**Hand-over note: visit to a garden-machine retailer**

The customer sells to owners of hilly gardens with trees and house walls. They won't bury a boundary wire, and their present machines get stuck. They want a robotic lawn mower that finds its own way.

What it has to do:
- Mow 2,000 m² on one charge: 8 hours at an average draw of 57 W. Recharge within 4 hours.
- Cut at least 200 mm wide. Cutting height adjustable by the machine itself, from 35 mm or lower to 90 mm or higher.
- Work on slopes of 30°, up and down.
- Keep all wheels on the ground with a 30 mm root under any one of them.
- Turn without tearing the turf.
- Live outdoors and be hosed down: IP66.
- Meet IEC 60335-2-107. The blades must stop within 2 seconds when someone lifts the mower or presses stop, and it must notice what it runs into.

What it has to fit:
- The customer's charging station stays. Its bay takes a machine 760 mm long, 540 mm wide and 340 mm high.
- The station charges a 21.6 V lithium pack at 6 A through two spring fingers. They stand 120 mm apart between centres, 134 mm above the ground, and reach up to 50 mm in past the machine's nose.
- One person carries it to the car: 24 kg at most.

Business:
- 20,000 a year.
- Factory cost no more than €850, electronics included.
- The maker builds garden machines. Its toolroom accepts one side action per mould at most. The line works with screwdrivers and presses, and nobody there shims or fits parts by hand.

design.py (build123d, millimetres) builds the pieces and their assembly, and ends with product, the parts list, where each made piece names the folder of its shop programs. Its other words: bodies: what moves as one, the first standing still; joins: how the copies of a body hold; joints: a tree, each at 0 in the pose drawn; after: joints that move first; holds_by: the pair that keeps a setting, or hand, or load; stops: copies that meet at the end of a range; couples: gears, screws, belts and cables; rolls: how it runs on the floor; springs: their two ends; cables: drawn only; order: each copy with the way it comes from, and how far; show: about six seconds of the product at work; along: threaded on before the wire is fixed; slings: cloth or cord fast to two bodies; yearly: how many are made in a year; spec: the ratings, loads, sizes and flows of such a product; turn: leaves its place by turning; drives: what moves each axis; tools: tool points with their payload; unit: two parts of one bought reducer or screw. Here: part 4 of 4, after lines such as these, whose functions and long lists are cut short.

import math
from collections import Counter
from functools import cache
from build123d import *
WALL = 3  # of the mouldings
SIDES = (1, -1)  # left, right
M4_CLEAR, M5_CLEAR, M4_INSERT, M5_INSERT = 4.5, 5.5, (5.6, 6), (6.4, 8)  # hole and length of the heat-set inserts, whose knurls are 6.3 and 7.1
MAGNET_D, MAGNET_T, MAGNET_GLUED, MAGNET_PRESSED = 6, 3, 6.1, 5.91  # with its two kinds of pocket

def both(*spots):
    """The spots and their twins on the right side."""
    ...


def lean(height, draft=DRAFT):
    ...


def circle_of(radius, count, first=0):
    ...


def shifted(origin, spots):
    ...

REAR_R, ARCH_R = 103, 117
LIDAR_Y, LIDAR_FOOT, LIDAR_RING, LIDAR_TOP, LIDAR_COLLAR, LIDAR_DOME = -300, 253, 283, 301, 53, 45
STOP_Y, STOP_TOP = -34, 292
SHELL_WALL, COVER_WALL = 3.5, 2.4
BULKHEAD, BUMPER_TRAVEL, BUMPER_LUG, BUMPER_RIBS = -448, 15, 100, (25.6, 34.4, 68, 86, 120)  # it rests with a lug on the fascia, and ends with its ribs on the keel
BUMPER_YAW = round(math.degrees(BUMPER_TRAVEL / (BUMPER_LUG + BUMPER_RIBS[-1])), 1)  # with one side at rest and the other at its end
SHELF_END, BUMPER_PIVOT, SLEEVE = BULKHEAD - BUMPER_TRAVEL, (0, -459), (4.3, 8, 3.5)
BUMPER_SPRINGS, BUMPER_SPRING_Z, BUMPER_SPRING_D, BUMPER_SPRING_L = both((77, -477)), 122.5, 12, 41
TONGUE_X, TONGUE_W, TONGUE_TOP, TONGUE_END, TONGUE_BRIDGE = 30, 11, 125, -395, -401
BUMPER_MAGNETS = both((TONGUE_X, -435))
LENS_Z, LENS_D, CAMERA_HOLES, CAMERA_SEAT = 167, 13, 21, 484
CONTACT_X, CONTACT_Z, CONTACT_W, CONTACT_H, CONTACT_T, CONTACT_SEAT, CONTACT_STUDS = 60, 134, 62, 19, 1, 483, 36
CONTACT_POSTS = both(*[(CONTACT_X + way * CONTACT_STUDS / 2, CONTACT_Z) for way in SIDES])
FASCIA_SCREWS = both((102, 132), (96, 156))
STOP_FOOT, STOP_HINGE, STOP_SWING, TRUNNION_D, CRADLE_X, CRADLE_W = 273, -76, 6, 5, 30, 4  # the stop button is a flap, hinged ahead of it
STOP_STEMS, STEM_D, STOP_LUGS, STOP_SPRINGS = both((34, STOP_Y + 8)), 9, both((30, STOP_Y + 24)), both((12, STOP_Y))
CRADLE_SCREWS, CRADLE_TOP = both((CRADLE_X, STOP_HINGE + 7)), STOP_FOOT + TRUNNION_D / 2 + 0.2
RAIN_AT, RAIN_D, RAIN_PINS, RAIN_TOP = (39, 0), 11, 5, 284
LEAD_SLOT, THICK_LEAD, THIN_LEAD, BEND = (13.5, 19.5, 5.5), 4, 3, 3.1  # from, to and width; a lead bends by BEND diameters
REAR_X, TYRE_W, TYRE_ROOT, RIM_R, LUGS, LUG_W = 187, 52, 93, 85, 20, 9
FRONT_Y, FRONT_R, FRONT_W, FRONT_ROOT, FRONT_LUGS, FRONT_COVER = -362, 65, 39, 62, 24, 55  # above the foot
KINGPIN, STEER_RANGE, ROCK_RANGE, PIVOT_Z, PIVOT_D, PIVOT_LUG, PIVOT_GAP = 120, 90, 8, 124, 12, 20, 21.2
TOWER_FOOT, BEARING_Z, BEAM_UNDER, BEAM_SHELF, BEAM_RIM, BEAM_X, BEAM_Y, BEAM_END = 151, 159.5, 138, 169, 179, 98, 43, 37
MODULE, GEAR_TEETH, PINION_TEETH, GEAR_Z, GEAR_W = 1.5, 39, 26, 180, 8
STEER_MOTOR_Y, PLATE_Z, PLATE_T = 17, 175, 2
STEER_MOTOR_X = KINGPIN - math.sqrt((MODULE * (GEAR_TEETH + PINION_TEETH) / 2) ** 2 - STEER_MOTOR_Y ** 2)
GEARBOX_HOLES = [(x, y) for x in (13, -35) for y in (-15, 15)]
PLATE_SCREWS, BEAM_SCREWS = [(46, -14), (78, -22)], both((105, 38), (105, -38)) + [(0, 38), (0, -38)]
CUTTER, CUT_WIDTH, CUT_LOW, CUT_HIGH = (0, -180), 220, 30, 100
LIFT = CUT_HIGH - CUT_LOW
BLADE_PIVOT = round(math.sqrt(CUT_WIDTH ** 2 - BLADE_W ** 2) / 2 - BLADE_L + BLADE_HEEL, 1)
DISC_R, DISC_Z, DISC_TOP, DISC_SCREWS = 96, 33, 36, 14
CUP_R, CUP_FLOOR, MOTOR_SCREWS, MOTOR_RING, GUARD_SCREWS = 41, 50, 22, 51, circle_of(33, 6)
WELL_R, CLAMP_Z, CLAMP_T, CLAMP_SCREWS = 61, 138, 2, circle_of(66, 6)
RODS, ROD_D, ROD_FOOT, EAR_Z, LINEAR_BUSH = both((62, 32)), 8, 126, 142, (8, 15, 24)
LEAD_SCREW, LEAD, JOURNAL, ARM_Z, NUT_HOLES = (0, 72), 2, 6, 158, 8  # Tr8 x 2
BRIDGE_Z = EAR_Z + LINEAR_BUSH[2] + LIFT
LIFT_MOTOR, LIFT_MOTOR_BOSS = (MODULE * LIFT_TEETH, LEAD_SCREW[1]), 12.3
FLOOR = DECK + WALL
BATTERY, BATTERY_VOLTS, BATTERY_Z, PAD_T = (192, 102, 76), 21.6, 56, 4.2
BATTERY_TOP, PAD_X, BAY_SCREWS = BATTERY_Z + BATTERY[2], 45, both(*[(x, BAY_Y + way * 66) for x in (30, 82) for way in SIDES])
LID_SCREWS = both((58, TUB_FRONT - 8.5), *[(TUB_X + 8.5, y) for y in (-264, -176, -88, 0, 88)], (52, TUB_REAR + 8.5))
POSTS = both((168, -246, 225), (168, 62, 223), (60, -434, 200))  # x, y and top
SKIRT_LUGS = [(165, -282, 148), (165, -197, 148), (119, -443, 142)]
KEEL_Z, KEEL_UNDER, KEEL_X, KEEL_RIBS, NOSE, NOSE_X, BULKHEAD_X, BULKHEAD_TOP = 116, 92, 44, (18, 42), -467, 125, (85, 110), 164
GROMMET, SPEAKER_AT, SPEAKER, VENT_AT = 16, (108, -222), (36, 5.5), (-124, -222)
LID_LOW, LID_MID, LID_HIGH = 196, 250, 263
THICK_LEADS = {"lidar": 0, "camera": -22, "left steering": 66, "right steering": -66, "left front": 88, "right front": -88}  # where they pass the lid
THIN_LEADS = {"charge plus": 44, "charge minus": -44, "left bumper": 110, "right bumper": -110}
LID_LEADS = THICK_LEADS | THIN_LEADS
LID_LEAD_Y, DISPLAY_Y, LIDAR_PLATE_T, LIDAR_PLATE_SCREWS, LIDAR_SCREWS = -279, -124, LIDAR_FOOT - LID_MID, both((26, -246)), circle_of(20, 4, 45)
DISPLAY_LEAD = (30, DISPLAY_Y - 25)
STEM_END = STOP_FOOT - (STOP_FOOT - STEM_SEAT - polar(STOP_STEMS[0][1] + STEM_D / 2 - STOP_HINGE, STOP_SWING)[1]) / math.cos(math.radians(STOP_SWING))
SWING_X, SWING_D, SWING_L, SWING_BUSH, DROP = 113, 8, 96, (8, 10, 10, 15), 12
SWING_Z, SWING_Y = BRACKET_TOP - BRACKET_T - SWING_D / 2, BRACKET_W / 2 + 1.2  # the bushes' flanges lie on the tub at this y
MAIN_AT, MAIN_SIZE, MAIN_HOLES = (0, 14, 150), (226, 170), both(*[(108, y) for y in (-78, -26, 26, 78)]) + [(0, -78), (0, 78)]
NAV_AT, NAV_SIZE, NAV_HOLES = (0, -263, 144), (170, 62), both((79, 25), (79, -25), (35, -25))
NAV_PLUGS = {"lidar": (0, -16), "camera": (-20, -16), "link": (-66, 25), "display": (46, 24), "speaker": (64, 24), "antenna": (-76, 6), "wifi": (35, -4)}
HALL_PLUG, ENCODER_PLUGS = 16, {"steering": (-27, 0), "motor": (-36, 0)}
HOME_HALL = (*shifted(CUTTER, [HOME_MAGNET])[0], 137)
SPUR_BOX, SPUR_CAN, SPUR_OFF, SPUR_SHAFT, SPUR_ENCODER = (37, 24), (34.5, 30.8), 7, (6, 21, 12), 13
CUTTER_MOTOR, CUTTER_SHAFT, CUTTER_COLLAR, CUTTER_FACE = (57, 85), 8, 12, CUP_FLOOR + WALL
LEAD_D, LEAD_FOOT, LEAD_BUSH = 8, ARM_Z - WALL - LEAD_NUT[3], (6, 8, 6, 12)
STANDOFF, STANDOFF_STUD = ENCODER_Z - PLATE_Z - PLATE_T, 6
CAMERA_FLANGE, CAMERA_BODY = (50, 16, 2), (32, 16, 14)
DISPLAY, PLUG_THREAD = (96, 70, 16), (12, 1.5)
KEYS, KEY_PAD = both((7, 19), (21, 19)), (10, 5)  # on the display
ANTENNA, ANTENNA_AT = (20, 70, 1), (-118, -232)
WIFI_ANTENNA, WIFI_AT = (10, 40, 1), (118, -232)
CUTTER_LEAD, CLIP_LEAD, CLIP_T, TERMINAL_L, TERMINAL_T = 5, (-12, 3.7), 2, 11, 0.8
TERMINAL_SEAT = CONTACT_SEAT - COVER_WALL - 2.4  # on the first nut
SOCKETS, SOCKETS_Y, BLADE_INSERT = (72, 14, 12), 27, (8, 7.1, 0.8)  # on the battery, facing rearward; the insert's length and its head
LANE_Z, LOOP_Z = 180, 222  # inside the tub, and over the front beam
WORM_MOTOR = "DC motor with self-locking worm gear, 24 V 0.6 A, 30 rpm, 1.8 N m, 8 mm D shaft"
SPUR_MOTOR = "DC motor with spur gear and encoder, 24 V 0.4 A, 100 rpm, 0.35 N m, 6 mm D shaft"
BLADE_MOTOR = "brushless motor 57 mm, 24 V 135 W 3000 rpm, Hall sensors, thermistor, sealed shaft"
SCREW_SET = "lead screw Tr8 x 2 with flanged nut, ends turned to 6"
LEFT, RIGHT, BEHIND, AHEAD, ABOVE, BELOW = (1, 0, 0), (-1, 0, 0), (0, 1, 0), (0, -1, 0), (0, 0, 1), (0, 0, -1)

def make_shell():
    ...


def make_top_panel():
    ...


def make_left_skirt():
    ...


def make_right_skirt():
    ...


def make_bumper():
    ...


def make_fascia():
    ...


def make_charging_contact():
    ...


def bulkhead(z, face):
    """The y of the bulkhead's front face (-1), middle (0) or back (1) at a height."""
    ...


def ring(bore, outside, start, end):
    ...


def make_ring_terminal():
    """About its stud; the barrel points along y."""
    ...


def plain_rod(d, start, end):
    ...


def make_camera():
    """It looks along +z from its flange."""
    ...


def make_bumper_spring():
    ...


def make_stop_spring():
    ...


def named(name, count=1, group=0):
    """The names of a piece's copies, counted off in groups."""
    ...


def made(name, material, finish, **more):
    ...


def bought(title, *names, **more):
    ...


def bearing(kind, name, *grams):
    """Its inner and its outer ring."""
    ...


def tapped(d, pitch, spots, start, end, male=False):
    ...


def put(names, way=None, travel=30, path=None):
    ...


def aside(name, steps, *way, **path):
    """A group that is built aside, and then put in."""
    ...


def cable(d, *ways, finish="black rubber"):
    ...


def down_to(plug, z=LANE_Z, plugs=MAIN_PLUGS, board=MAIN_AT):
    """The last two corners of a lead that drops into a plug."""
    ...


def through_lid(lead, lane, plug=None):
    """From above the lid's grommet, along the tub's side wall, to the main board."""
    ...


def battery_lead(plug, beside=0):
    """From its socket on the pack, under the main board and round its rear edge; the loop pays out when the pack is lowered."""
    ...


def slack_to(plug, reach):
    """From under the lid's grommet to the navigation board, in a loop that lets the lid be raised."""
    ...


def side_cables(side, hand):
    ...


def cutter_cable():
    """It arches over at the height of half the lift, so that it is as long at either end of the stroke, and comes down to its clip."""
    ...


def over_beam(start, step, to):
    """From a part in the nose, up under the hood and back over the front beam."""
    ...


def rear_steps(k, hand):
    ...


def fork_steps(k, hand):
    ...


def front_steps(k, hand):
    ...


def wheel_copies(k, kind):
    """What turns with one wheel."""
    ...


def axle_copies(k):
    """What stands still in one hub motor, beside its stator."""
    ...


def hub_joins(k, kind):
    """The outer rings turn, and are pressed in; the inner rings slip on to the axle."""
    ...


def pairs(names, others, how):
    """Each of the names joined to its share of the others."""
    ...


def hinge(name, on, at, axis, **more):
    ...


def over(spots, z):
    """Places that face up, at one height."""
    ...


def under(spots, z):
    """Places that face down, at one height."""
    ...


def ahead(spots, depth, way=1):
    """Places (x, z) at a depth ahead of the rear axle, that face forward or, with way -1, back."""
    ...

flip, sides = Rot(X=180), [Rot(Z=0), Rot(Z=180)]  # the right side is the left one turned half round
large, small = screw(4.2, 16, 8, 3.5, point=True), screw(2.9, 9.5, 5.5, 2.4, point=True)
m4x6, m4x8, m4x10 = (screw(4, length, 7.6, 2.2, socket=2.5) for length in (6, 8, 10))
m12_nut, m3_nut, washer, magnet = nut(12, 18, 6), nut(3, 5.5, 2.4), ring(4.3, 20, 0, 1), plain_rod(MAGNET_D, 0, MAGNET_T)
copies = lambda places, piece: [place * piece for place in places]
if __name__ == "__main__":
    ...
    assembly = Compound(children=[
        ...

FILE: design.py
        *copies(over(STOP_STEMS, STEM_END), magnet),  # Stop magnet
        *copies(over(STOP_SPRINGS, LID_MID), make_stop_spring()),  # Stop spring
        *copies(over(CRADLE_SCREWS, CRADLE_TOP), washer),  # Cradle washer
        *copies(over(CRADLE_SCREWS, CRADLE_TOP + 1), large),  # Cradle screw

        Location() * make_bumper(),  # Bumper-1
        *copies(over(BUMPER_MAGNETS, TONGUE_TOP - MAGNET_T), magnet),  # Bumper magnet
        *copies([Pos(x, y, BUMPER_SPRING_Z) * Rot(X=-90) for x, y in BUMPER_SPRINGS], make_bumper_spring()),  # Bumper spring
        Pos(*BUMPER_PIVOT, KEEL_Z) * ring(*SLEEVE[:2], 0, SLEEVE[2]),  # Bumper sleeve-1
        Pos(*BUMPER_PIVOT, KEEL_Z + SLEEVE[2]) * washer,  # Bumper washer-1
        Pos(*BUMPER_PIVOT, KEEL_Z + SLEEVE[2] + 1) * large,  # Bumper screw-1
        Location() * make_fascia(),  # Fascia-1

        *copies([Pos(x, bulkhead(z, -1), z) * Rot(X=-90) for x, z in FASCIA_SCREWS], ring(4, M4_INSERT[0], -M4_INSERT[1], 0)),  # Fascia insert
        *copies([Pos(x, bulkhead(z, 1), z) * Rot(X=-90) for x, z in FASCIA_SCREWS], m4x10),  # Fascia screw
        ahead([(0, LENS_Z)], CAMERA_SEAT)[0] * make_camera(),  # Camera-1
        *copies(ahead(both((CAMERA_HOLES, LENS_Z)), CAMERA_SEAT - CAMERA_FLANGE[2], -1), small),  # Camera screw
        *copies(ahead(both((CONTACT_X, CONTACT_Z)), CONTACT_SEAT), make_charging_contact()),  # Charging contact
        *copies(ahead(CONTACT_POSTS, CONTACT_SEAT + CONTACT_T, -1), plain_rod(3, 0, 10)),  # Contact stud
        *copies(ahead(CONTACT_POSTS, CONTACT_SEAT - COVER_WALL, -1), m3_nut),  # Contact nut
        *copies([place * Rot(Z=180) for place in ahead(CONTACT_POSTS[2:], TERMINAL_SEAT, -1)], make_ring_terminal()),  # Ring terminal
        *copies(ahead(CONTACT_POSTS[2:], TERMINAL_SEAT - TERMINAL_T, -1), m3_nut),  # Terminal nut
        Location() * make_left_skirt(),  # Left skirt-1
        Location() * make_right_skirt(),  # Right skirt-1
        *copies(under(both(*SKIRT_LUGS[:2]), SKIRT_LUGS[0][2] - WALL / 2) + over(both(SKIRT_LUGS[2]), SKIRT_LUGS[2][2] + WALL / 2), large),  # Skirt screw
        Location() * make_shell(),  # Shell-1
        Location() * make_top_panel(),  # Top panel-1
        *copies([Pos(x, y, top - WALL) * flip for x, y, top in POSTS], large),  # Shell screw
    ])


RED, BLACK, GREY = "#e42816 plastic", "#101012 plastic", "#222226 plastic"
SOFT = {"material": "rubber EPDM", "finish": "black rubber", "grams": 1.5}
HANDS = list(enumerate(("left", "right")))
HUBS = list(enumerate(("Rear", "Rear", "Front", "Front")))
TUB, LID, BEAM, CARRIAGE = ["Tub-1"], ["Lid-1"], ["Front beam-1"], ["Carriage-1"]

product = {
    "name": "All-wheel-drive robotic lawn mower",
    "yearly": 20000,
    "pieces": {
        **made("Shell", "ASA", RED), **made("Top panel", "PC", "#08080a smoked plastic"), **made("Lidar cowl", "ASA", BLACK), **made("Stop button", "ASA", RED),
        **made("Left skirt", "PP", GREY), **made("Right skirt", "PP", GREY), **made("Bumper", "PP", GREY), **made("Fascia", "ASA", BLACK),
        **made("Charging contact", "brass C260", "nickel"),
        **made("Tub", "PC-ABS", GREY), **made("Lid", "PC-ABS", GREY), **made("Lidar plate", "galvanised steel DX51D", "zinc steel"),
        **made("Battery box", "PC-ABS", GREY), **made("Battery pad", "foam", "dark grey"),
        **made("Axle", "stainless steel 303", "stainless steel"), **made("Axle bracket", "mild steel S235", "zinc steel"),
        **made("Bracket pin", "mild steel S235", "zinc steel"), **made("Bracket keeper", "galvanised steel DX51D", "zinc steel"),
        **made("Rear hub shell", "aluminium A380", "aluminium"), **made("Front hub shell", "aluminium A380", "aluminium"),
        **made("Rear hub cover", "aluminium A380", "aluminium"), **made("Front hub cover", "aluminium A380", "aluminium"),
        **made("Rear rim", "PA6-GF30", BLACK), **made("Rear tyre", "rubber NR", "black rubber"), **made("Front tyre", "rubber NR", "black rubber"),
        **made("Rear wheel cover", "ASA", RED), **made("Front wheel cover", "ASA", RED),
        **made("Front beam", "aluminium A380", "aluminium"), **made("Fork", "aluminium A380", "aluminium"), **made("Spindle", "stainless steel 303", "stainless steel"),
        **made("Pivot pin", "stainless steel 303", "stainless steel"), **made("Motor plate", "galvanised steel DX51D", "zinc steel"),
        **made("Steering gear", "acetal (POM)", "white plastic"), **made("Steering pinion", "sintered stainless steel", "stainless steel"),
        **made("Beam gasket", "foam", "black rubber"), **made("Beam cover", "PC-ABS", GREY),
        **made("Carriage", "PA6-GF30", BLACK), **made("Bellows", "rubber EPDM", "black rubber"), **made("Guide rod", "hardened shaft steel", "ground steel"),
        **made("Lift bridge", "galvanised steel DX51D", "zinc steel"), **made("Lift gear", "acetal (POM)", "white plastic"),
        **made("Bellows clamp", "galvanised steel DX51D", "zinc steel"), **made("Nut rod", "stainless steel 303", "stainless steel"),
        **made("Disc hub", "aluminium 6061-T6", "aluminium"), **made("Blade disc", "PA6-GF30", BLACK), **made("Blade guard", "PA6-GF30", BLACK), **made("Blade", "stainless steel 420", "stainless steel"),
        **made("Bumper spring", "stainless steel 304", "stainless steel"), **made("Stop spring", "stainless steel 304", "stainless steel"),
        **made("Main board", "FR4", "green"), **made("Navigation board", "FR4", "green"), **made("Hall board", "FR4", "green"), **made("Encoder board", "FR4", "green"),
        # The boards are lacquered after soldering, and the bumper's two Hall boards, which lie outside the tub, are sealed with their plugs

        # Screws and studs are stainless or plated, and each machine screw has a locking patch, which its name leaves out
        **bought("TAPPING 4.2x16", "Lid screw", "Shell screw", "Skirt screw", "Bumper screw", "Bridge screw", "Battery screw", "Lidar plate screw", "Cradle screw"), **bought("TAPPING 2.9x13", "Guard screw"),
        **bought("TAPPING 2.9x9.5", "Rear cover screw", "Clamp screw", "Main board screw", "Navigation board screw", "Hall screw", "Cowl screw", "Camera screw"),
        **bought("ISO7045 M4x12", "Hub screw", "Rim screw", "Front cover screw"), **bought("ISO7045 M3x5", "Lift motor screw"), **bought("ISO7045 M3x8", "Lidar screw"),
        **bought("ISO7380 M4x6", "Gearbox screw", "Encoder screw"), **bought("ISO7380 M4x8", "Plate screw", "Rod screw", "Cutter motor screw"),
        **bought("ISO7380 M4x10", "Disc screw", "Fascia screw"), **bought("ISO7380 M5x10", "Hub end screw"), **bought("ISO4762 M5x12", "Bracket bolt"), **bought("ISO4026 M4x6", "Hub set screw"),
        **bought("STUD M3x10", "Contact stud", finish="nickel"), **bought("ISO4032 M3", "Contact nut", "Terminal nut"),
        **bought("ISO10511 M12x1.25", "Axle nut"), **bought("ISO4035 M12x1.5", "Vent nut", "Rain sensor nut"), **bought("DIN6799 9", "Pivot clip"), **bought("FOOT 16x3", "Rock stop"),
        **bought("MAGNET 6x3", "Encoder magnet", "Home magnet", "Stop magnet", "Bumper magnet", "Drop magnet"),  # the encoders' are magnetised across, the others along the axis and set the way that their switch wants
        **bought("ORING 119x1.5", "Rear O-ring"), **bought("ORING 83x1.5", "Front O-ring"), **bought("ORING 51x1.5", "Motor O-ring"),
        **bearing("deep groove ball bearing 6001-2RS C3", "Outboard", 7, 15), **bearing("deep groove ball bearing 6002-2RS C3", "Inboard", 10, 20),
        **bearing("double-row angular contact ball bearing 3203-2RS", "Steering", 32, 64),
        **bought("heat-set insert M5 x 8, knurl 7.1, for a 6.4 hole, brass", "Bracket insert", material="brass", finish="brass", threads=tapped(5, 0.8, [(0, 0)], 0, -M5_INSERT[1])),
        **bought("heat-set insert M4 x 6, knurl 6.3, for a 5.6 hole, brass", "Fascia insert", material="brass", finish="brass", grams=0.8, threads=tapped(4, 0.7, [(0, 0)], 0, -M4_INSERT[1])),
        **bought("headed heat-set insert M4 x 8, knurl 6.3, for a 5.6 hole, brass", "Blade insert", material="brass", finish="brass", grams=1.2, threads=tapped(4, 0.7, [(0, 0)], 0, BLADE_INSERT[0])),
        **bought("wave washer 12.2 x 16.8 x 0.25, 1.5 high, 40 N at 0.8", "Wave washer", material="spring steel", finish="blackened spring steel", grams=0.2),
        **bought("spacer sleeve 4.3 x 8 x 3.5, stainless", "Bumper sleeve", material="stainless steel", finish="stainless steel", grams=1),
        **bought("mudguard washer 4.3 x 20 x 1, stainless", "Bumper washer", "Cradle washer", material="stainless steel", finish="stainless steel", grams=2.4),
        **bought("thick washer 5.3 x 12 x 2, stainless", "Hub washer", material="stainless steel", finish="stainless steel", grams=1.4),
        **bought("shoulder screw, shoulder 5 x 5, M4 x 8, stainless", "Beam screw", material="stainless steel", finish="stainless steel", grams=2.3, threads=tapped(4, 0.7, [(0, 0)], 0, -8, True)),
        **bought("mower blade screw, shoulder 5 x 1, M4 x 6, stainless, with locking patch", "Blade screw", material="stainless steel", finish="stainless steel", grams=1.6, threads=tapped(4, 0.7, [(0, 0)], 0, -6, True)),
        **bought("shaft circlip DIN 471 17 x 1, groove 16.2 x 1.1", "Steering circlip", material="spring steel", finish="blackened spring steel", grams=0.8, flexible=True),
        **bought("male-female hexagon standoff M4 x 20 + 6, 7 across flats, brass", "Standoff", material="brass", finish="brass", grams=7,
                 threads=tapped(4, 0.7, [(0, 0)], 0, -STANDOFF_STUD, True) + tapped(4, 0.7, [(0, 0)], STANDOFF, STANDOFF - 8)),
        # Lip seals and grommets are drawn as they sit; free, they are tighter than their shafts and leads
        **bought("rotary shaft seal 15 x 30 x 7, type AS, nbr", "Hub seal", material="rubber", finish="black rubber", grams=8),
        **bought("rotary shaft seal 20 x 40 x 7, type AS, nbr", "Steering seal", material="rubber", finish="black rubber", grams=13),
        **bought("flanged plain bush 12 x 14 x 9, flange 20, plastic", "Pivot bush", material="filled pa6 with solid lubricant", finish="dark grey plastic", grams=0.8),
        **bought("flanged plain bush 8 x 10 x 10, flange 15, plastic", "Bracket bush", material="filled pa6 with solid lubricant", finish="dark grey plastic", grams=0.6),
        **bought("flanged plain bush 6 x 8 x 6, flange 12, plastic", "Lead bush", material="filled pa6 with solid lubricant", finish="dark grey plastic", grams=0.3),
        **bought("linear ball bush 8 x 15 x 24, standard, 274 N", "Linear bush", material="bearing steel", finish="ground steel", grams=16),
        **bought("split sealing grommet for a 16 mm hole, 3 mm panel and 4 mm cable", "Deck grommet", "Beam grommet", "Lid grommet", **SOFT),
        **bought("split sealing grommet for a 16 mm hole, 3 mm panel and 3 mm cable", "Small grommet", **SOFT), **bought("split oval grommet for an 11 x 17 hole, 3.5 mm panel", "Fork grommet", **SOFT),
        **bought("split cable sealing insert 11.6 x 10 for a 10.5 mm bore and 4 mm cable", "Spindle plug", **SOFT),
        **bought("conductive foam pad 10 x 5, self-adhesive", "Key pad", material="foam", finish="dark grey", grams=0.05),
        **bought("nylon P-clip for a 5 mm cable", "Lead clip", material="PA6", finish="black plastic", grams=0.6),
        **bought("ring terminal M3 for 1.5 mm2, bare, bent up", "Ring terminal", material="copper", finish="nickel", grams=0.5),
        **bought("soft polyurethane potting resin, poured round the lead", "Lead potting", material="polyurethane rubber", finish="black rubber", grams=0.6),
        **bought("silicone sealing cord 3 mm, joined to a ring of 1396", "Lid seal", material="silicone", finish="white rubber", grams=11),
        **bought("silicone sealing cord 3 mm, joined to a ring of 614", "Battery seal", material="silicone", finish="white rubber", grams=5),
        # The vent and the rain sensor each come with a sealing ring under the head, which isn't drawn
        **bought("screw-in membrane vent M12 x 1.5, IP68", "Vent", material="PA6", finish="black plastic", grams=3, threads=tapped(*PLUG_THREAD, [(0, 0)], 0, -11, True)),
        **bought("frameless outer-rotor hub motor 122 x 22, 24 V 40 W, 6 N m, Hall sensors", "Rear stator", material="electrical steel and copper", finish="copper", grams=910),
        **bought("frameless outer-rotor hub motor 122 x 22, 24 V 40 W, 6 N m, Hall sensors", "Rear rotor", material="steel and magnets", finish="steel", grams=315),
        **bought("frameless outer-rotor hub motor 86 x 22, 24 V 30 W, 2 N m, Hall sensors", "Front stator", material="electrical steel and copper", finish="copper", grams=500),
        **bought("frameless outer-rotor hub motor 86 x 22, 24 V 30 W, 2 N m, Hall sensors", "Front rotor", material="steel and magnets", finish="steel", grams=210),
        **bought(WORM_MOTOR, "Steering motor", material="zinc alloy", finish="zinc alloy", grams=390, threads=tapped(4, 0.7, GEARBOX_HOLES, 0, -6)),
        **bought(WORM_MOTOR, "Steering shaft", material="steel", finish="steel", grams=19),
        **bought(SPUR_MOTOR, "Lift motor", material="steel", finish="zinc steel", grams=170, threads=tapped(3, 0.5, shifted((SPUR_OFF, 0), circle_of(15.5, 6)), 0, -3)),
        **bought(SPUR_MOTOR, "Lift shaft", material="steel", finish="steel", grams=7),
        **bought(BLADE_MOTOR, "Cutter motor", material="aluminium", finish="aluminium", grams=870, threads=tapped(4, 0.7, circle_of(MOTOR_SCREWS, 4, 45), 0, 8)),
        **bought(BLADE_MOTOR, "Cutter shaft", material="steel", finish="steel", grams=80, threads=tapped(5, 0.8, [(0, 0)], DISC_Z + 1 - CUTTER_FACE, DISC_Z + 11 - CUTTER_FACE)),
        **bought(SCREW_SET, "Lead screw", material="stainless steel", finish="stainless steel", grams=38), **bought(SCREW_SET, "Lead nut", material="brass", finish="brass", grams=13),
        **bought("lithium-ion battery pack 21.6 V 22.5 Ah, with protection board, thermistor and rearward sockets on top", "Battery", material="PC-ABS V0", finish="black plastic", grams=2400),
        **bought("3D lidar 360 degrees, 12 V 6.5 W, IP67", "Lidar", material="aluminium", finish="#08080a plastic", grams=130, threads=tapped(3, 0.5, LIDAR_SCREWS, 0, 6)),
        **bought("camera module 1080p, USB, 5 V 1 W, IP67", "Camera", material="aluminium", finish="black plastic", grams=18),
        **bought("display with four touch keys, one of them live in standby, 3.3 V 0.3 W, sealed, self-adhesive", "Display", material="PC", finish="black plastic", grams=60),
        **bought("rain sensor with two stainless pins, M12 x 1.5, sealed", "Rain sensor", material="PA6", finish="black plastic", grams=8, threads=tapped(*PLUG_THREAD, [(0, 0)], 0, -11, True)),
        **bought("small loudspeaker 36 x 5.5, 8 ohm, 0.5 W, waterproof cone", "Speaker", material="zinc steel", finish="zinc steel", grams=9),
        **bought("computer module, quad core, Wi-Fi and Bluetooth, 3.3 V 4 W", "Computer", material="FR4", finish="green", grams=14),
        **bought("heat sink 55 x 40 x 16, with thermal adhesive", "Heat sink", material="aluminium", finish="black anodised aluminium", grams=38),
        **bought("4G antenna 70 x 20, self-adhesive", "Antenna", material="FR4", finish="black plastic", grams=3),
        **bought("2.4 GHz antenna 40 x 10 for Wi-Fi and Bluetooth, self-adhesive", "Wi-Fi antenna", material="FR4", finish="black plastic", grams=1),
    },
    "bodies": {
        "chassis": TUB,
        "beam": BEAM + named("Pivot bush", 2) + named("Steering bearing outer ring", 2) + named("Steering seal", 2) + ["Motor plate-1", "Beam gasket-1", "Beam cover-1"] + named("Plate screw", 4)
        + named("Steering motor", 2) + named("Gearbox screw", 4) + named("Standoff", 4) + named("Encoder board", 2) + named("Encoder screw", 4) + named("Beam screw", len(BEAM_SCREWS)) + named("Beam grommet", 4),
        **{f"{hand} fork": [f"{name}-{k + 1}" for name in ("Fork", "Spindle", "Steering gear", "Steering circlip", "Front stator", "Fork grommet", "Spindle plug", "Steering bearing inner ring")]
           + axle_copies(k + 2) for k, hand in HANDS},
        **{f"{hand} bracket": [f"{name}-{k + 1}" for name in ("Axle bracket", "Bracket pin", "Drop magnet", "Rear stator")] + axle_copies(k) for k, hand in HANDS},
        **{f"{hand} pinion": [f"{name}-{k + 1}" for name in ("Steering shaft", "Steering pinion", "Encoder magnet")] for k, hand in HANDS},
        **{f"{hand} rear wheel": wheel_copies(k, "Rear") for k, hand in HANDS},
        **{f"{hand} front wheel": wheel_copies(k + 2, "Front") for k, hand in HANDS},
        "lead nut": ["Lead nut-1"],
        "carriage": CARRIAGE + ["Bellows-1", "Home magnet-1", "Motor O-ring-1", "Cutter motor-1", "Blade guard-1"] + named("Linear bush", 2) + named("Cutter motor screw", 4) + named("Guard screw", len(GUARD_SCREWS)),
        "lead screw": ["Lead screw-1", "Lift gear-1"],
        "lift pinion": ["Lift shaft-1", "Lift gear-2"],
        "disc": ["Blade disc-1", "Cutter shaft-1", "Disc hub-1", "Hub set screw-1", "Hub washer-1", "Hub end screw-1"] + named("Disc screw", 3) + named("Blade insert", 3) + named("Blade screw", 3),
        **{f"blade {k + 1}": named("Blade", 1, k) for k in range(3)},
        "bumper": ["Bumper-1"] + named("Bumper magnet", 2),
        "stop button": ["Stop button-1"] + named("Stop magnet", 2),
    },
    "joins": [
        *[join for k, kind in HUBS for join in hub_joins(k, kind)],  # the tyres are stretched on, over keys or lobes
        *pairs(named("Bracket insert", 8), TUB, "press"), *pairs(named("Rock stop", 2) + ["Speaker-1", "Nut rod-1"], TUB, "glue"), *pairs(named("Battery pad", 2), ["Battery box-1"], "glue"),
        *pairs(named("Bracket pin", 2), named("Axle bracket", 2), "weld"), *pairs(named("Drop magnet", 2), named("Axle bracket", 2), "glue"),  # two MIG beads along the middle of each pin
        *pairs(named("Deck grommet", 2), TUB, "snap"), *pairs(named("Beam grommet", 4), ["Beam cover-1"], "snap"), *pairs(named("Lid grommet", len(THICK_LEADS)), LID, "snap"),
        *pairs(named("Small grommet", len(THIN_LEADS)), LID, "snap"), *pairs(named("Fork grommet", 2), named("Fork", 2), "snap"), *pairs(named("Steering circlip", 2), named("Spindle", 2), "snap"),
        *pairs(named("Pivot bush", 2) + named("Steering bearing outer ring", 2) + named("Steering seal", 2), BEAM, "press"),
        *pairs(named("Spindle", 2), named("Fork", 2), "press"), *pairs(named("Spindle plug", 2), named("Spindle", 2), "press"), *pairs(named("Steering bearing inner ring", 2), named("Spindle", 2), "press"),
        *pairs(named("Steering pinion", 2), named("Steering shaft", 2), "glue"), *pairs(named("Encoder magnet", 2), named("Steering pinion", 2), "glue"),
        *pairs(named("Linear bush", 2) + ["Home magnet-1"], CARRIAGE, "glue"), *pairs(named("Lead bush", 2), TUB + ["Lift bridge-1"], "press"),
        *pairs(named("Lift gear", 2), ["Lead screw-1", "Lift shaft-1"], "press"), *pairs(named("Blade insert", 3), ["Blade disc-1"], "press"), *pairs(named("Fascia insert", 4), ["Fascia-1"], "press"),
        *pairs(named("Stop magnet", 2), ["Stop button-1"], "glue"), *pairs(named("Bumper magnet", 2), ["Bumper-1"], "press"), *pairs(named("Contact stud", 4), named("Charging contact", 2) * 2, "press"),
        *pairs(["Display-1", "Antenna-1", "Wi-Fi antenna-1"], LID, "glue"), *pairs(named("Key pad", len(KEYS)), ["Display-1"], "glue"), ["Top panel-1", "Shell-1", "glue"], ["Computer-1", "Navigation board-1", "solder"], ["Heat sink-1", "Computer-1", "glue"],
    ],
    "joints": [
        *[{**hinge(f"{hand} bracket", "chassis", (SIDES[k] * SWING_X, 0, SWING_Z), (0, SIDES[k], 0), range=[0, DROP], holds_by="load", lifted=True), "name": f"{hand} drop"} for k, hand in HANDS],
        *[hinge(f"{hand} rear wheel", f"{hand} bracket", (SIDES[k] * REAR_X, 0, REAR_R), LEFT) for k, hand in HANDS],
        {**hinge("beam", "chassis", (0, FRONT_Y, PIVOT_Z), BEHIND, range=[-ROCK_RANGE, ROCK_RANGE], holds_by="load"), "name": "rock"},  # nothing holds it: both wheels follow the ground
        *[{**hinge(f"{hand} fork", "beam", (SIDES[k] * KINGPIN, FRONT_Y, BEARING_Z), ABOVE, range=[-STEER_RANGE, STEER_RANGE]), "name": f"{hand} steering"} for k, hand in HANDS],
        *[hinge(f"{hand} pinion", "beam", (SIDES[k] * STEER_MOTOR_X, FRONT_Y + SIDES[k] * STEER_MOTOR_Y, PLATE_Z), ABOVE) for k, hand in HANDS],
        *[hinge(f"{hand} front wheel", f"{hand} fork", (SIDES[k] * KINGPIN, FRONT_Y, FRONT_R), LEFT) for k, hand in HANDS],
        {"name": "lift", "type": "slide", "on": "chassis", "moves": "lead nut", "at": [*shifted(CUTTER, [LEAD_SCREW])[0], LEAD_FOOT], "axis": list(ABOVE), "range": [0, LIFT]},
        {"name": "float", "type": "slide", "on": "lead nut", "moves": "carriage", "at": [*CUTTER, EAR_Z], "axis": list(ABOVE), "range": [0, LIFT], "holds_by": "load"},
        hinge("lead screw", "chassis", (*shifted(CUTTER, [LEAD_SCREW])[0], BRIDGE_Z), ABOVE),
        hinge("lift pinion", "chassis", (*shifted(CUTTER, [LIFT_MOTOR])[0], BRIDGE_Z), ABOVE),
        hinge("disc", "carriage", (*CUTTER, CUTTER_FACE), ABOVE),
        *[hinge(f"blade {k + 1}", "disc", (*spot, CUT_LOW), ABOVE) for k, spot in enumerate(shifted(CUTTER, circle_of(BLADE_PIVOT, 3)))],
        {"name": "bumper", "type": "turn-slide", "on": "chassis", "moves": "bumper", "at": [*BUMPER_PIVOT, KEEL_Z], "axis": list(BEHIND), "about": list(ABOVE),
         "range": {"slide": [0, BUMPER_TRAVEL], "turn": [-BUMPER_YAW, BUMPER_YAW]}, "after": {"bumper.slide": round(lean(BUMPER_LUG, BUMPER_YAW), 1)}},
        hinge("stop button", "chassis", (0, STOP_HINGE, STOP_FOOT), RIGHT, range=[0, STOP_SWING]),
    ],
    "stops": [
        *[{"joint": "rock", "at": side * ROCK_RANGE, "between": BEAM + named("Rock stop", 1, k)} for k, side in enumerate(SIDES)],
        *[{"joint": f"{hand} drop", "at": at, "between": named("Axle bracket", 1, k) + other} for k, hand in HANDS for at, other in ((0, TUB), (DROP, named("Bracket keeper", 2, k)[:1]))],
        {"joint": "lift", "at": 0, "between": ["Lead nut-1", "Lead bush-1"]}, {"joint": "float", "at": 0, "between": CARRIAGE + ["Lead nut-1"]},
        *[{"joint": joint, "at": LIFT, "between": CARRIAGE + ["Lift bridge-1"]} for joint in ("lift", "float")],
        {"joint": "bumper.slide", "at": 0, "between": ["Bumper-1", "Fascia-1"]}, {"joint": "bumper.slide", "at": BUMPER_TRAVEL, "between": ["Bumper-1"] + TUB},
        {"joint": "stop button", "at": 0, "between": ["Stop button-1", "Top panel-1"]}, {"joint": "stop button", "at": STOP_SWING, "between": ["Stop button-1"] + LID},
    ],
    "couples": [
        *[{"follows": f"{hand} pinion", "drive": f"{hand} steering", "ratio": -GEAR_TEETH / PINION_TEETH, "between": named("Steering pinion", 1, k) + named("Steering gear", 1, k)} for k, hand in HANDS],
        {"follows": "lead screw", "drive": "lift", "ratio": -360 / LEAD, "between": ["Lead screw-1", "Lead nut-1"], "unit": True},
        {"follows": "lift pinion", "drive": "lead screw", "ratio": -1, "between": ["Lift gear-2", "Lift gear-1"]},
    ],
    "drives": [
        *[{"joint": f"{hand} rear wheel", "by": named("Rear stator", 1, k) + named("Rear rotor", 1, k), "rated": 6, "peak": 12, "speed": 270} for k, hand in HANDS],
        *[{"joint": f"{hand} front wheel", "by": named("Front stator", 1, k) + named("Front rotor", 1, k), "rated": 2, "peak": 4, "speed": 430} for k, hand in HANDS],
        *[{"joint": f"{hand} steering", "by": named("Steering motor", 1, k) + named("Steering shaft", 1, k), "rated": 2.5, "peak": 4, "speed": 85} for k, hand in HANDS],
        {"joint": "lift", "by": ["Lift motor-1", "Lift shaft-1"], "rated": 250, "peak": 440, "speed": 3},
        {"joint": "disc", "by": ["Cutter motor-1", "Cutter shaft-1"], "rated": 0.43, "peak": 0.75, "speed": 18000},
    ],
    "tools": [{"on": "Blade disc-1", "at": [*CUTTER, CUT_LOW], "payload_kg": 0}],
    "rolls": {"along": list(AHEAD), "wheels": [[f"{hand} {kind.lower()} wheel", f"{kind} tyre-{k + 1}"] for kind in ("Rear", "Front") for k, hand in HANDS]},
    "slings": [["Bellows-1", "chassis", "carriage"]],  # a rubber bellows that folds with the lift, and carries nothing
    "springs": [
        *[{"copy": f"Bumper spring-{k + 1}", "from": ["chassis", [x, y + BUMPER_SPRING_L, BUMPER_SPRING_Z]], "to": ["bumper", [x, y, BUMPER_SPRING_Z]]} for k, (x, y) in enumerate(BUMPER_SPRINGS)],
        *[{"copy": f"Stop spring-{k + 1}", "from": ["chassis", [*at, LID_MID]], "to": ["stop button", [*at, STOP_TOP - COVER_WALL]]} for k, at in enumerate(STOP_SPRINGS)],
    ],
    # Rails
    #   21.6 V, 30 A   battery, by the XT60 plug, the main fuse and the main switch of three FETs; the power key on the display closes it, and the controller holds it
    #   3.3 V, standby a regulator ahead of the switch, for the power key alone
    #   charge, 6 A    from the two contacts, by the XT30 plug, a 10 A fuse, an ideal diode that leaves the contacts dead, and a switch that the controller opens when the pack is full, hot or cold
    #   3.3 V, 0.3 A   main board's step-down: controller, tilt sensor, stop latches, Hall boards, encoders, rain sensor; each brushless driver makes 5 V for its motor's Hall sensors
    #   21.6 V, 2 A    link lead to the navigation board, whose step-downs give 12 V 0.6 A (lidar), 5 V 0.2 A (camera), 3.3 V 1.6 A (computer, display, amplifier) and 3.8 V 2 A (modem)
    # Motors
    #   rear hubs      8 A peak, DRV8308 and six FETs each, Mini-Fit 8 with phases and Hall sensors; lead through the axle and the deck
    #   front hubs     3.8 A peak, the same stage; lead through the axle, the fork, the spindle, the beam's cover and the lid
    #   cutter         11.6 A peak, the same stage behind a supply switch of its own, and a PH 2 for its thermistor; lead in an arch that follows the lift, clipped to the bridge's foot
    #   steering       1 A peak, DRV8876 each, PH 6 with the angle encoder's I2C; lead to the encoder board, and a short one on to the motor
    #   lift           0.7 A peak, DRV8876, PH 6 with the motor's encoder
    #   The controller writes the brushless drivers' settings over a serial bus whenever it wakes them: PWM input, Hall commutation and gate drive.
    #   The controller reads every motor's current, and counts each wheel's travel and direction from its Hall sensors.
    #   There are no brakes: the brushless stages short their windings or hold against a slope, and the worms and the lead screw lock themselves.
    # Inputs
    #   main board     two stop channels, two for the bumper, two for the rear wheels' drop, and lift home (PH 3 each), rain sensor (PH 2), the pack's thermistor and data (PH 4)
    #   navigation     lidar, camera, display with keys, loudspeaker and two antennas, each on a plug of its own, and the inertial unit on the board
    #   stop button    either of its two Hall boards, an unplugged lead or the watchdog trips two latches: all eight drivers brake or sleep and the cutter's supply opens, without the controller;
    #                  the button springs back, and the latches stay tripped until the controller releases them after a key is touched
    #   lifting        either rear wheel that drops trips the cutter's latch in the same way; the controller does so when its tilt sensor reads too steep
    # The leads of the hub motors and the lidar end in round sealed plugs of 9.5, which pass the spindle and the grommets' holes; the split grommets go on afterwards
    # Each lead ends in its socket's mating plug; the plugs and the single wires are left out
    "cables": [
        *side_cables(1, "left"), *side_cables(-1, "right"),
        cable(3.5, battery_lead("battery", -3.6)), cable(3.5, battery_lead("battery", 3.6), finish="red rubber"), cable(2.5, battery_lead("battery sense")),
        *[cable(THIN_LEAD, ("chassis", over_beam((side * CONTACT_POSTS[2][0], 1.8 - TERMINAL_SEAT, CONTACT_Z + TERMINAL_L), (0, 0, 12), LID_LEADS[lead])
                            + through_lid(lead, 115 + side * 1.6, "charge")), finish=colour)
          for side, lead, colour in ((1, "charge plus", "red rubber"), (-1, "charge minus", "black rubber"))],
        cable(THICK_LEAD, ("chassis", over_beam((0, CAMERA_BODY[2] - CAMERA_SEAT, LENS_Z), (0, 14, 0), LID_LEADS["camera"]) + [(LID_LEADS["camera"], LID_LEAD_Y, LOOP_Z), *slack_to("camera", -60)])),
        cable(THICK_LEAD, ("chassis", [(LID_LEADS["lidar"], LID_LEAD_Y, LIDAR_FOOT), *slack_to("lidar", 60)])),
        cable(3, ("chassis", [(*DISPLAY_LEAD, LID_HIGH), (*DISPLAY_LEAD, LID_MID - 9), *[(76, y, z) for y, z in ((-205, LID_MID - 9), (-205, LANE_Z + 6), (-235, LANE_Z + 6), (-235, LOOP_Z))], *down_to("display", LOOP_Z, NAV_PLUGS, NAV_AT)])),
        cable(2, ("chassis", [(*SPEAKER_AT, FLOOR + SPEAKER[1]), (*SPEAKER_AT, LANE_Z - 12), *down_to("speaker", LANE_Z - 12, NAV_PLUGS, NAV_AT)])),
        cable(1.2, ("chassis", [(*ANTENNA_AT, LID_LOW - WALL - ANTENNA[2]), (*ANTENNA_AT, LANE_Z + 6), (ANTENNA_AT[0], -170, LANE_Z + 6), (ANTENNA_AT[0] + 14, -170, LANE_Z - 10), *down_to("antenna", LANE_Z - 20, NAV_PLUGS, NAV_AT)])),
        cable(1.2, ("chassis", [(*WIFI_AT, LID_LOW - WALL - WIFI_ANTENNA[2]), (*WIFI_AT, LANE_Z + 6), (WIFI_AT[0], -170, LANE_Z + 6), (WIFI_AT[0] - 22, -170, LANE_Z + 4), (WIFI_AT[0] - 22, -215, LANE_Z - 20),
                                *down_to("wifi", LANE_Z - 20, NAV_PLUGS, NAV_AT)])),
        cable(4.5, ("chassis", down_to("link", LANE_Z, NAV_PLUGS, NAV_AT)[::-1] + [(-112, CUTTER[1], LANE_Z), (-112, CUTTER[1] + 105, LANE_Z), *down_to("link")])),
        cable(2.5, ("chassis", [(*RAIN_AT, LID_MID - 11), (*RAIN_AT, LANE_Z), (80, 56, LANE_Z), *down_to("rain")])),
        cable(2.5, ("chassis", [(HOME_HALL[0], HOME_HALL[1] + HALL_PLUG, HOME_HALL[2] + 3.6), *[(HOME_HALL[0], HOME_HALL[1] + HALL_PLUG + 9, z) for z in (HOME_HALL[2] + 3.6, LANE_Z)], *down_to("home")])),
        cable(3, ("chassis", [(LIFT_MOTOR[0] + SPUR_OFF, CUTTER[1] + LIFT_MOTOR[1] + 14, LANE_Z - 5), *down_to("lift", LANE_Z - 5)])),
        cutter_cable(),
    ],
    "order": [  # each lead is laid and plugged in before the cover over it goes on; they aren't listed
        put(TUB), put(named("Bracket insert", 8) + ["Vent-1"], BELOW), put(["Vent nut-1", "Speaker-1", "Lead bush-1"] + named("Rock stop", 2) + named("Hall board", 3), ABOVE, 50),
        put(named("Hall screw", 6), ABOVE, 50), put(["Bellows-1"], ABOVE, 130), put(["Bellows clamp-1"], ABOVE, 40), put(named("Clamp screw", len(CLAMP_SCREWS)), ABOVE),
        put(["Lead screw-1", "Lead nut-1"], ABOVE), put(named("Guide rod", 2) + ["Nut rod-1"], ABOVE, 40),
        *aside("cutter", [
            put(CARRIAGE), put(named("Linear bush", 2), ABOVE), put(["Home magnet-1"], BELOW), put(["Motor O-ring-1"], ABOVE, 130), put(["Cutter motor-1", "Cutter shaft-1"], ABOVE, 130),
            put(named("Cutter motor screw", 4), BELOW), put(["Disc hub-1"], BELOW), put(["Hub washer-1"], BELOW), put(["Hub end screw-1"], BELOW), put(["Hub set screw-1"], LEFT)], ABOVE, 230),
        *aside("bridge", [put(["Lift bridge-1"]), put(["Lead bush-2"], BELOW), put(["Lift motor-1", "Lift shaft-1"], BELOW, 100), put(named("Lift motor screw", 3), ABOVE)], ABOVE, 120),
        put(["Lead clip-1"], ABOVE), put(named("Bridge screw", 4) + named("Rod screw", 2), ABOVE), put(["Lift gear-1"], ABOVE), put(["Lift gear-2"], ABOVE),
        put(["Blade guard-1"], BELOW), put(named("Guard screw", len(GUARD_SCREWS)), BELOW),
        put(named("Bumper spring", 2), AHEAD),
        *aside("bumper", [put(["Bumper-1"]), put(named("Bumper magnet", 2), ABOVE)], AHEAD, 250),
        put(["Bumper sleeve-1"], ABOVE), put(["Bumper washer-1", "Hall board-4", "Hall board-5"], ABOVE, 70), put(["Bumper screw-1"] + named("Hall screw", 14)[6:10], ABOVE, 70),
        *aside("fascia", [
            put(["Fascia-1"]), put(named("Fascia insert", 4) + ["Camera-1"], BEHIND), put(named("Camera screw", 2), BEHIND),
            *[step for k, hand in HANDS for step in aside(f"{hand} contact", [put(named("Charging contact", 1, k)), put(named("Contact stud", 4)[k::2], AHEAD)], AHEAD, 30)],
            put(named("Contact nut", 4), BEHIND), put(named("Ring terminal", 2), BEHIND), put(named("Terminal nut", 2), BEHIND)], AHEAD, 80),
        put(named("Fascia screw", 4), BEHIND),
        *aside("beam", [
            put(BEAM), *[put([f"Pivot bush-{k + 1}"], toward) for k, toward in enumerate((AHEAD, BEHIND))],
            *[put([f"Steering bearing {name} ring-{k + 1}" for name in ("inner", "outer")], BELOW, 45) for k, _ in HANDS], put(named("Steering seal", 2), BELOW),
            *aside("steering drive", [
                put(["Motor plate-1"]), *[put(named("Steering motor", 1, k) + named("Steering shaft", 1, k), BELOW) for k, _ in HANDS], put(named("Gearbox screw", 4) + named("Standoff", 4), ABOVE),
                put(named("Steering pinion", 2), ABOVE), put(named("Encoder magnet", 2), ABOVE), put(named("Encoder board", 2), ABOVE), put(named("Encoder screw", 4), ABOVE)], ABOVE, 50),
            put(named("Plate screw", 4), ABOVE), *fork_steps(0, "left"), *fork_steps(1, "right"),
            put(named("Steering gear", 2), ABOVE), put(named("Steering circlip", 2), ABOVE)], ABOVE, 190),
        put(["Pivot pin-1"], path=[[0, -56, 0], [0, 0, 7], [0, -19, 0], [0, 0, 100]]), put(named("Pivot clip", 2), BELOW), *front_steps(0, "left"), *front_steps(1, "right"), put(["Beam gasket-1"], ABOVE, 60),
        put(["Beam cover-1"], ABOVE, 60), put(named("Beam screw", len(BEAM_SCREWS)) + named("Beam grommet", 4), ABOVE),
        *rear_steps(0, "left"), *rear_steps(1, "right"), put(named("Bracket keeper", 4), BELOW), put(named("Bracket bolt", 8) + named("Deck grommet", 2), BELOW),
        *aside("navigation board", [put(["Navigation board-1"]), put(["Computer-1"], ABOVE), put(["Heat sink-1"], ABOVE)], ABOVE, 40),
        put(["Main board-1"], ABOVE, 40), put(named("Main board screw", len(MAIN_HOLES)) + named("Navigation board screw", len(NAV_HOLES)), ABOVE),
        put(["Lid seal-1"], ABOVE),
        *aside("lid", [
            put(LID), put(["Display-1", "Rain sensor-1"], ABOVE),
            put(["Rain sensor nut-1", "Antenna-1", "Wi-Fi antenna-1", "Hall board-6", "Hall board-7"], BELOW, 90), put(named("Hall screw", 14)[10:], BELOW, 90)], ABOVE, 100),
        put(named("Lid screw", len(LID_SCREWS)) + named("Key pad", len(KEYS)) + named("Lid grommet", len(THICK_LEADS)) + named("Small grommet", len(THIN_LEADS)), ABOVE),
        *aside("lidar", [put(["Lidar plate-1"]), put(["Lidar-1"], ABOVE), put(["Lidar cowl-1"], ABOVE, 60), put(named("Lidar screw", 4) + named("Cowl screw", 3), BELOW)], ABOVE, 30),
        put(named("Lidar plate screw", 2) + named("Stop spring", 2), ABOVE),
        *aside("stop button", [put(["Stop button-1"]), put(named("Stop magnet", 2), BELOW)], ABOVE, 50), put(named("Cradle washer", 2), ABOVE), put(named("Cradle screw", 2), ABOVE),
        *[put([f"{hand.title()} skirt-1"], path=[[SIDES[k] * 14, 0, 0], [0, 0, 62], [SIDES[k] * 100, 0, 0]]) for k, hand in HANDS], put(named("Skirt screw", 4), BELOW), put(named("Skirt screw", 2, 2), ABOVE),
        *aside("shell", [put(["Shell-1"]), put(["Top panel-1"], ABOVE)], ABOVE, 240), put(named("Shell screw", len(POSTS)), BELOW, 110),
        put(["Battery seal-1"], BELOW), *aside("battery", [put(["Battery box-1"]), put(named("Battery pad", 2), ABOVE, 80), put(["Battery-1"], ABOVE, 80)], BELOW, 140),
        put(named("Battery screw", len(BAY_SCREWS)), BELOW, 80),
        *aside("disc", [put(["Blade disc-1"]), put(named("Blade insert", 3), ABOVE), put(named("Blade", 3), BELOW), put(named("Blade screw", 3), BELOW)], BELOW, 30), put(named("Disc screw", 3), BELOW),
    ],
    "show": [
        {"move": {"lift": LIFT}, "seconds": 1},
        {"move": {"lift": 20, "disc": -720}, "seconds": 1},
        {"move": {"roll": 500, "disc": -2880}, "seconds": 2, "steady": True},
        {"move": {"left steering": 50, "right steering": 35, "disc": -3600}, "seconds": 1},
        {"move": {"left steering": 0, "right steering": 0, "disc": -4320}, "seconds": 1},
        {"move": {"roll": 750, "disc": -5400}, "seconds": 1, "steady": True},
    ],
    "spec": {"size": [686, 487, 301], "grams": 20900, "volts": BATTERY_VOLTS, "watts": 57, "ip": 66, "run_hours": 8},
}
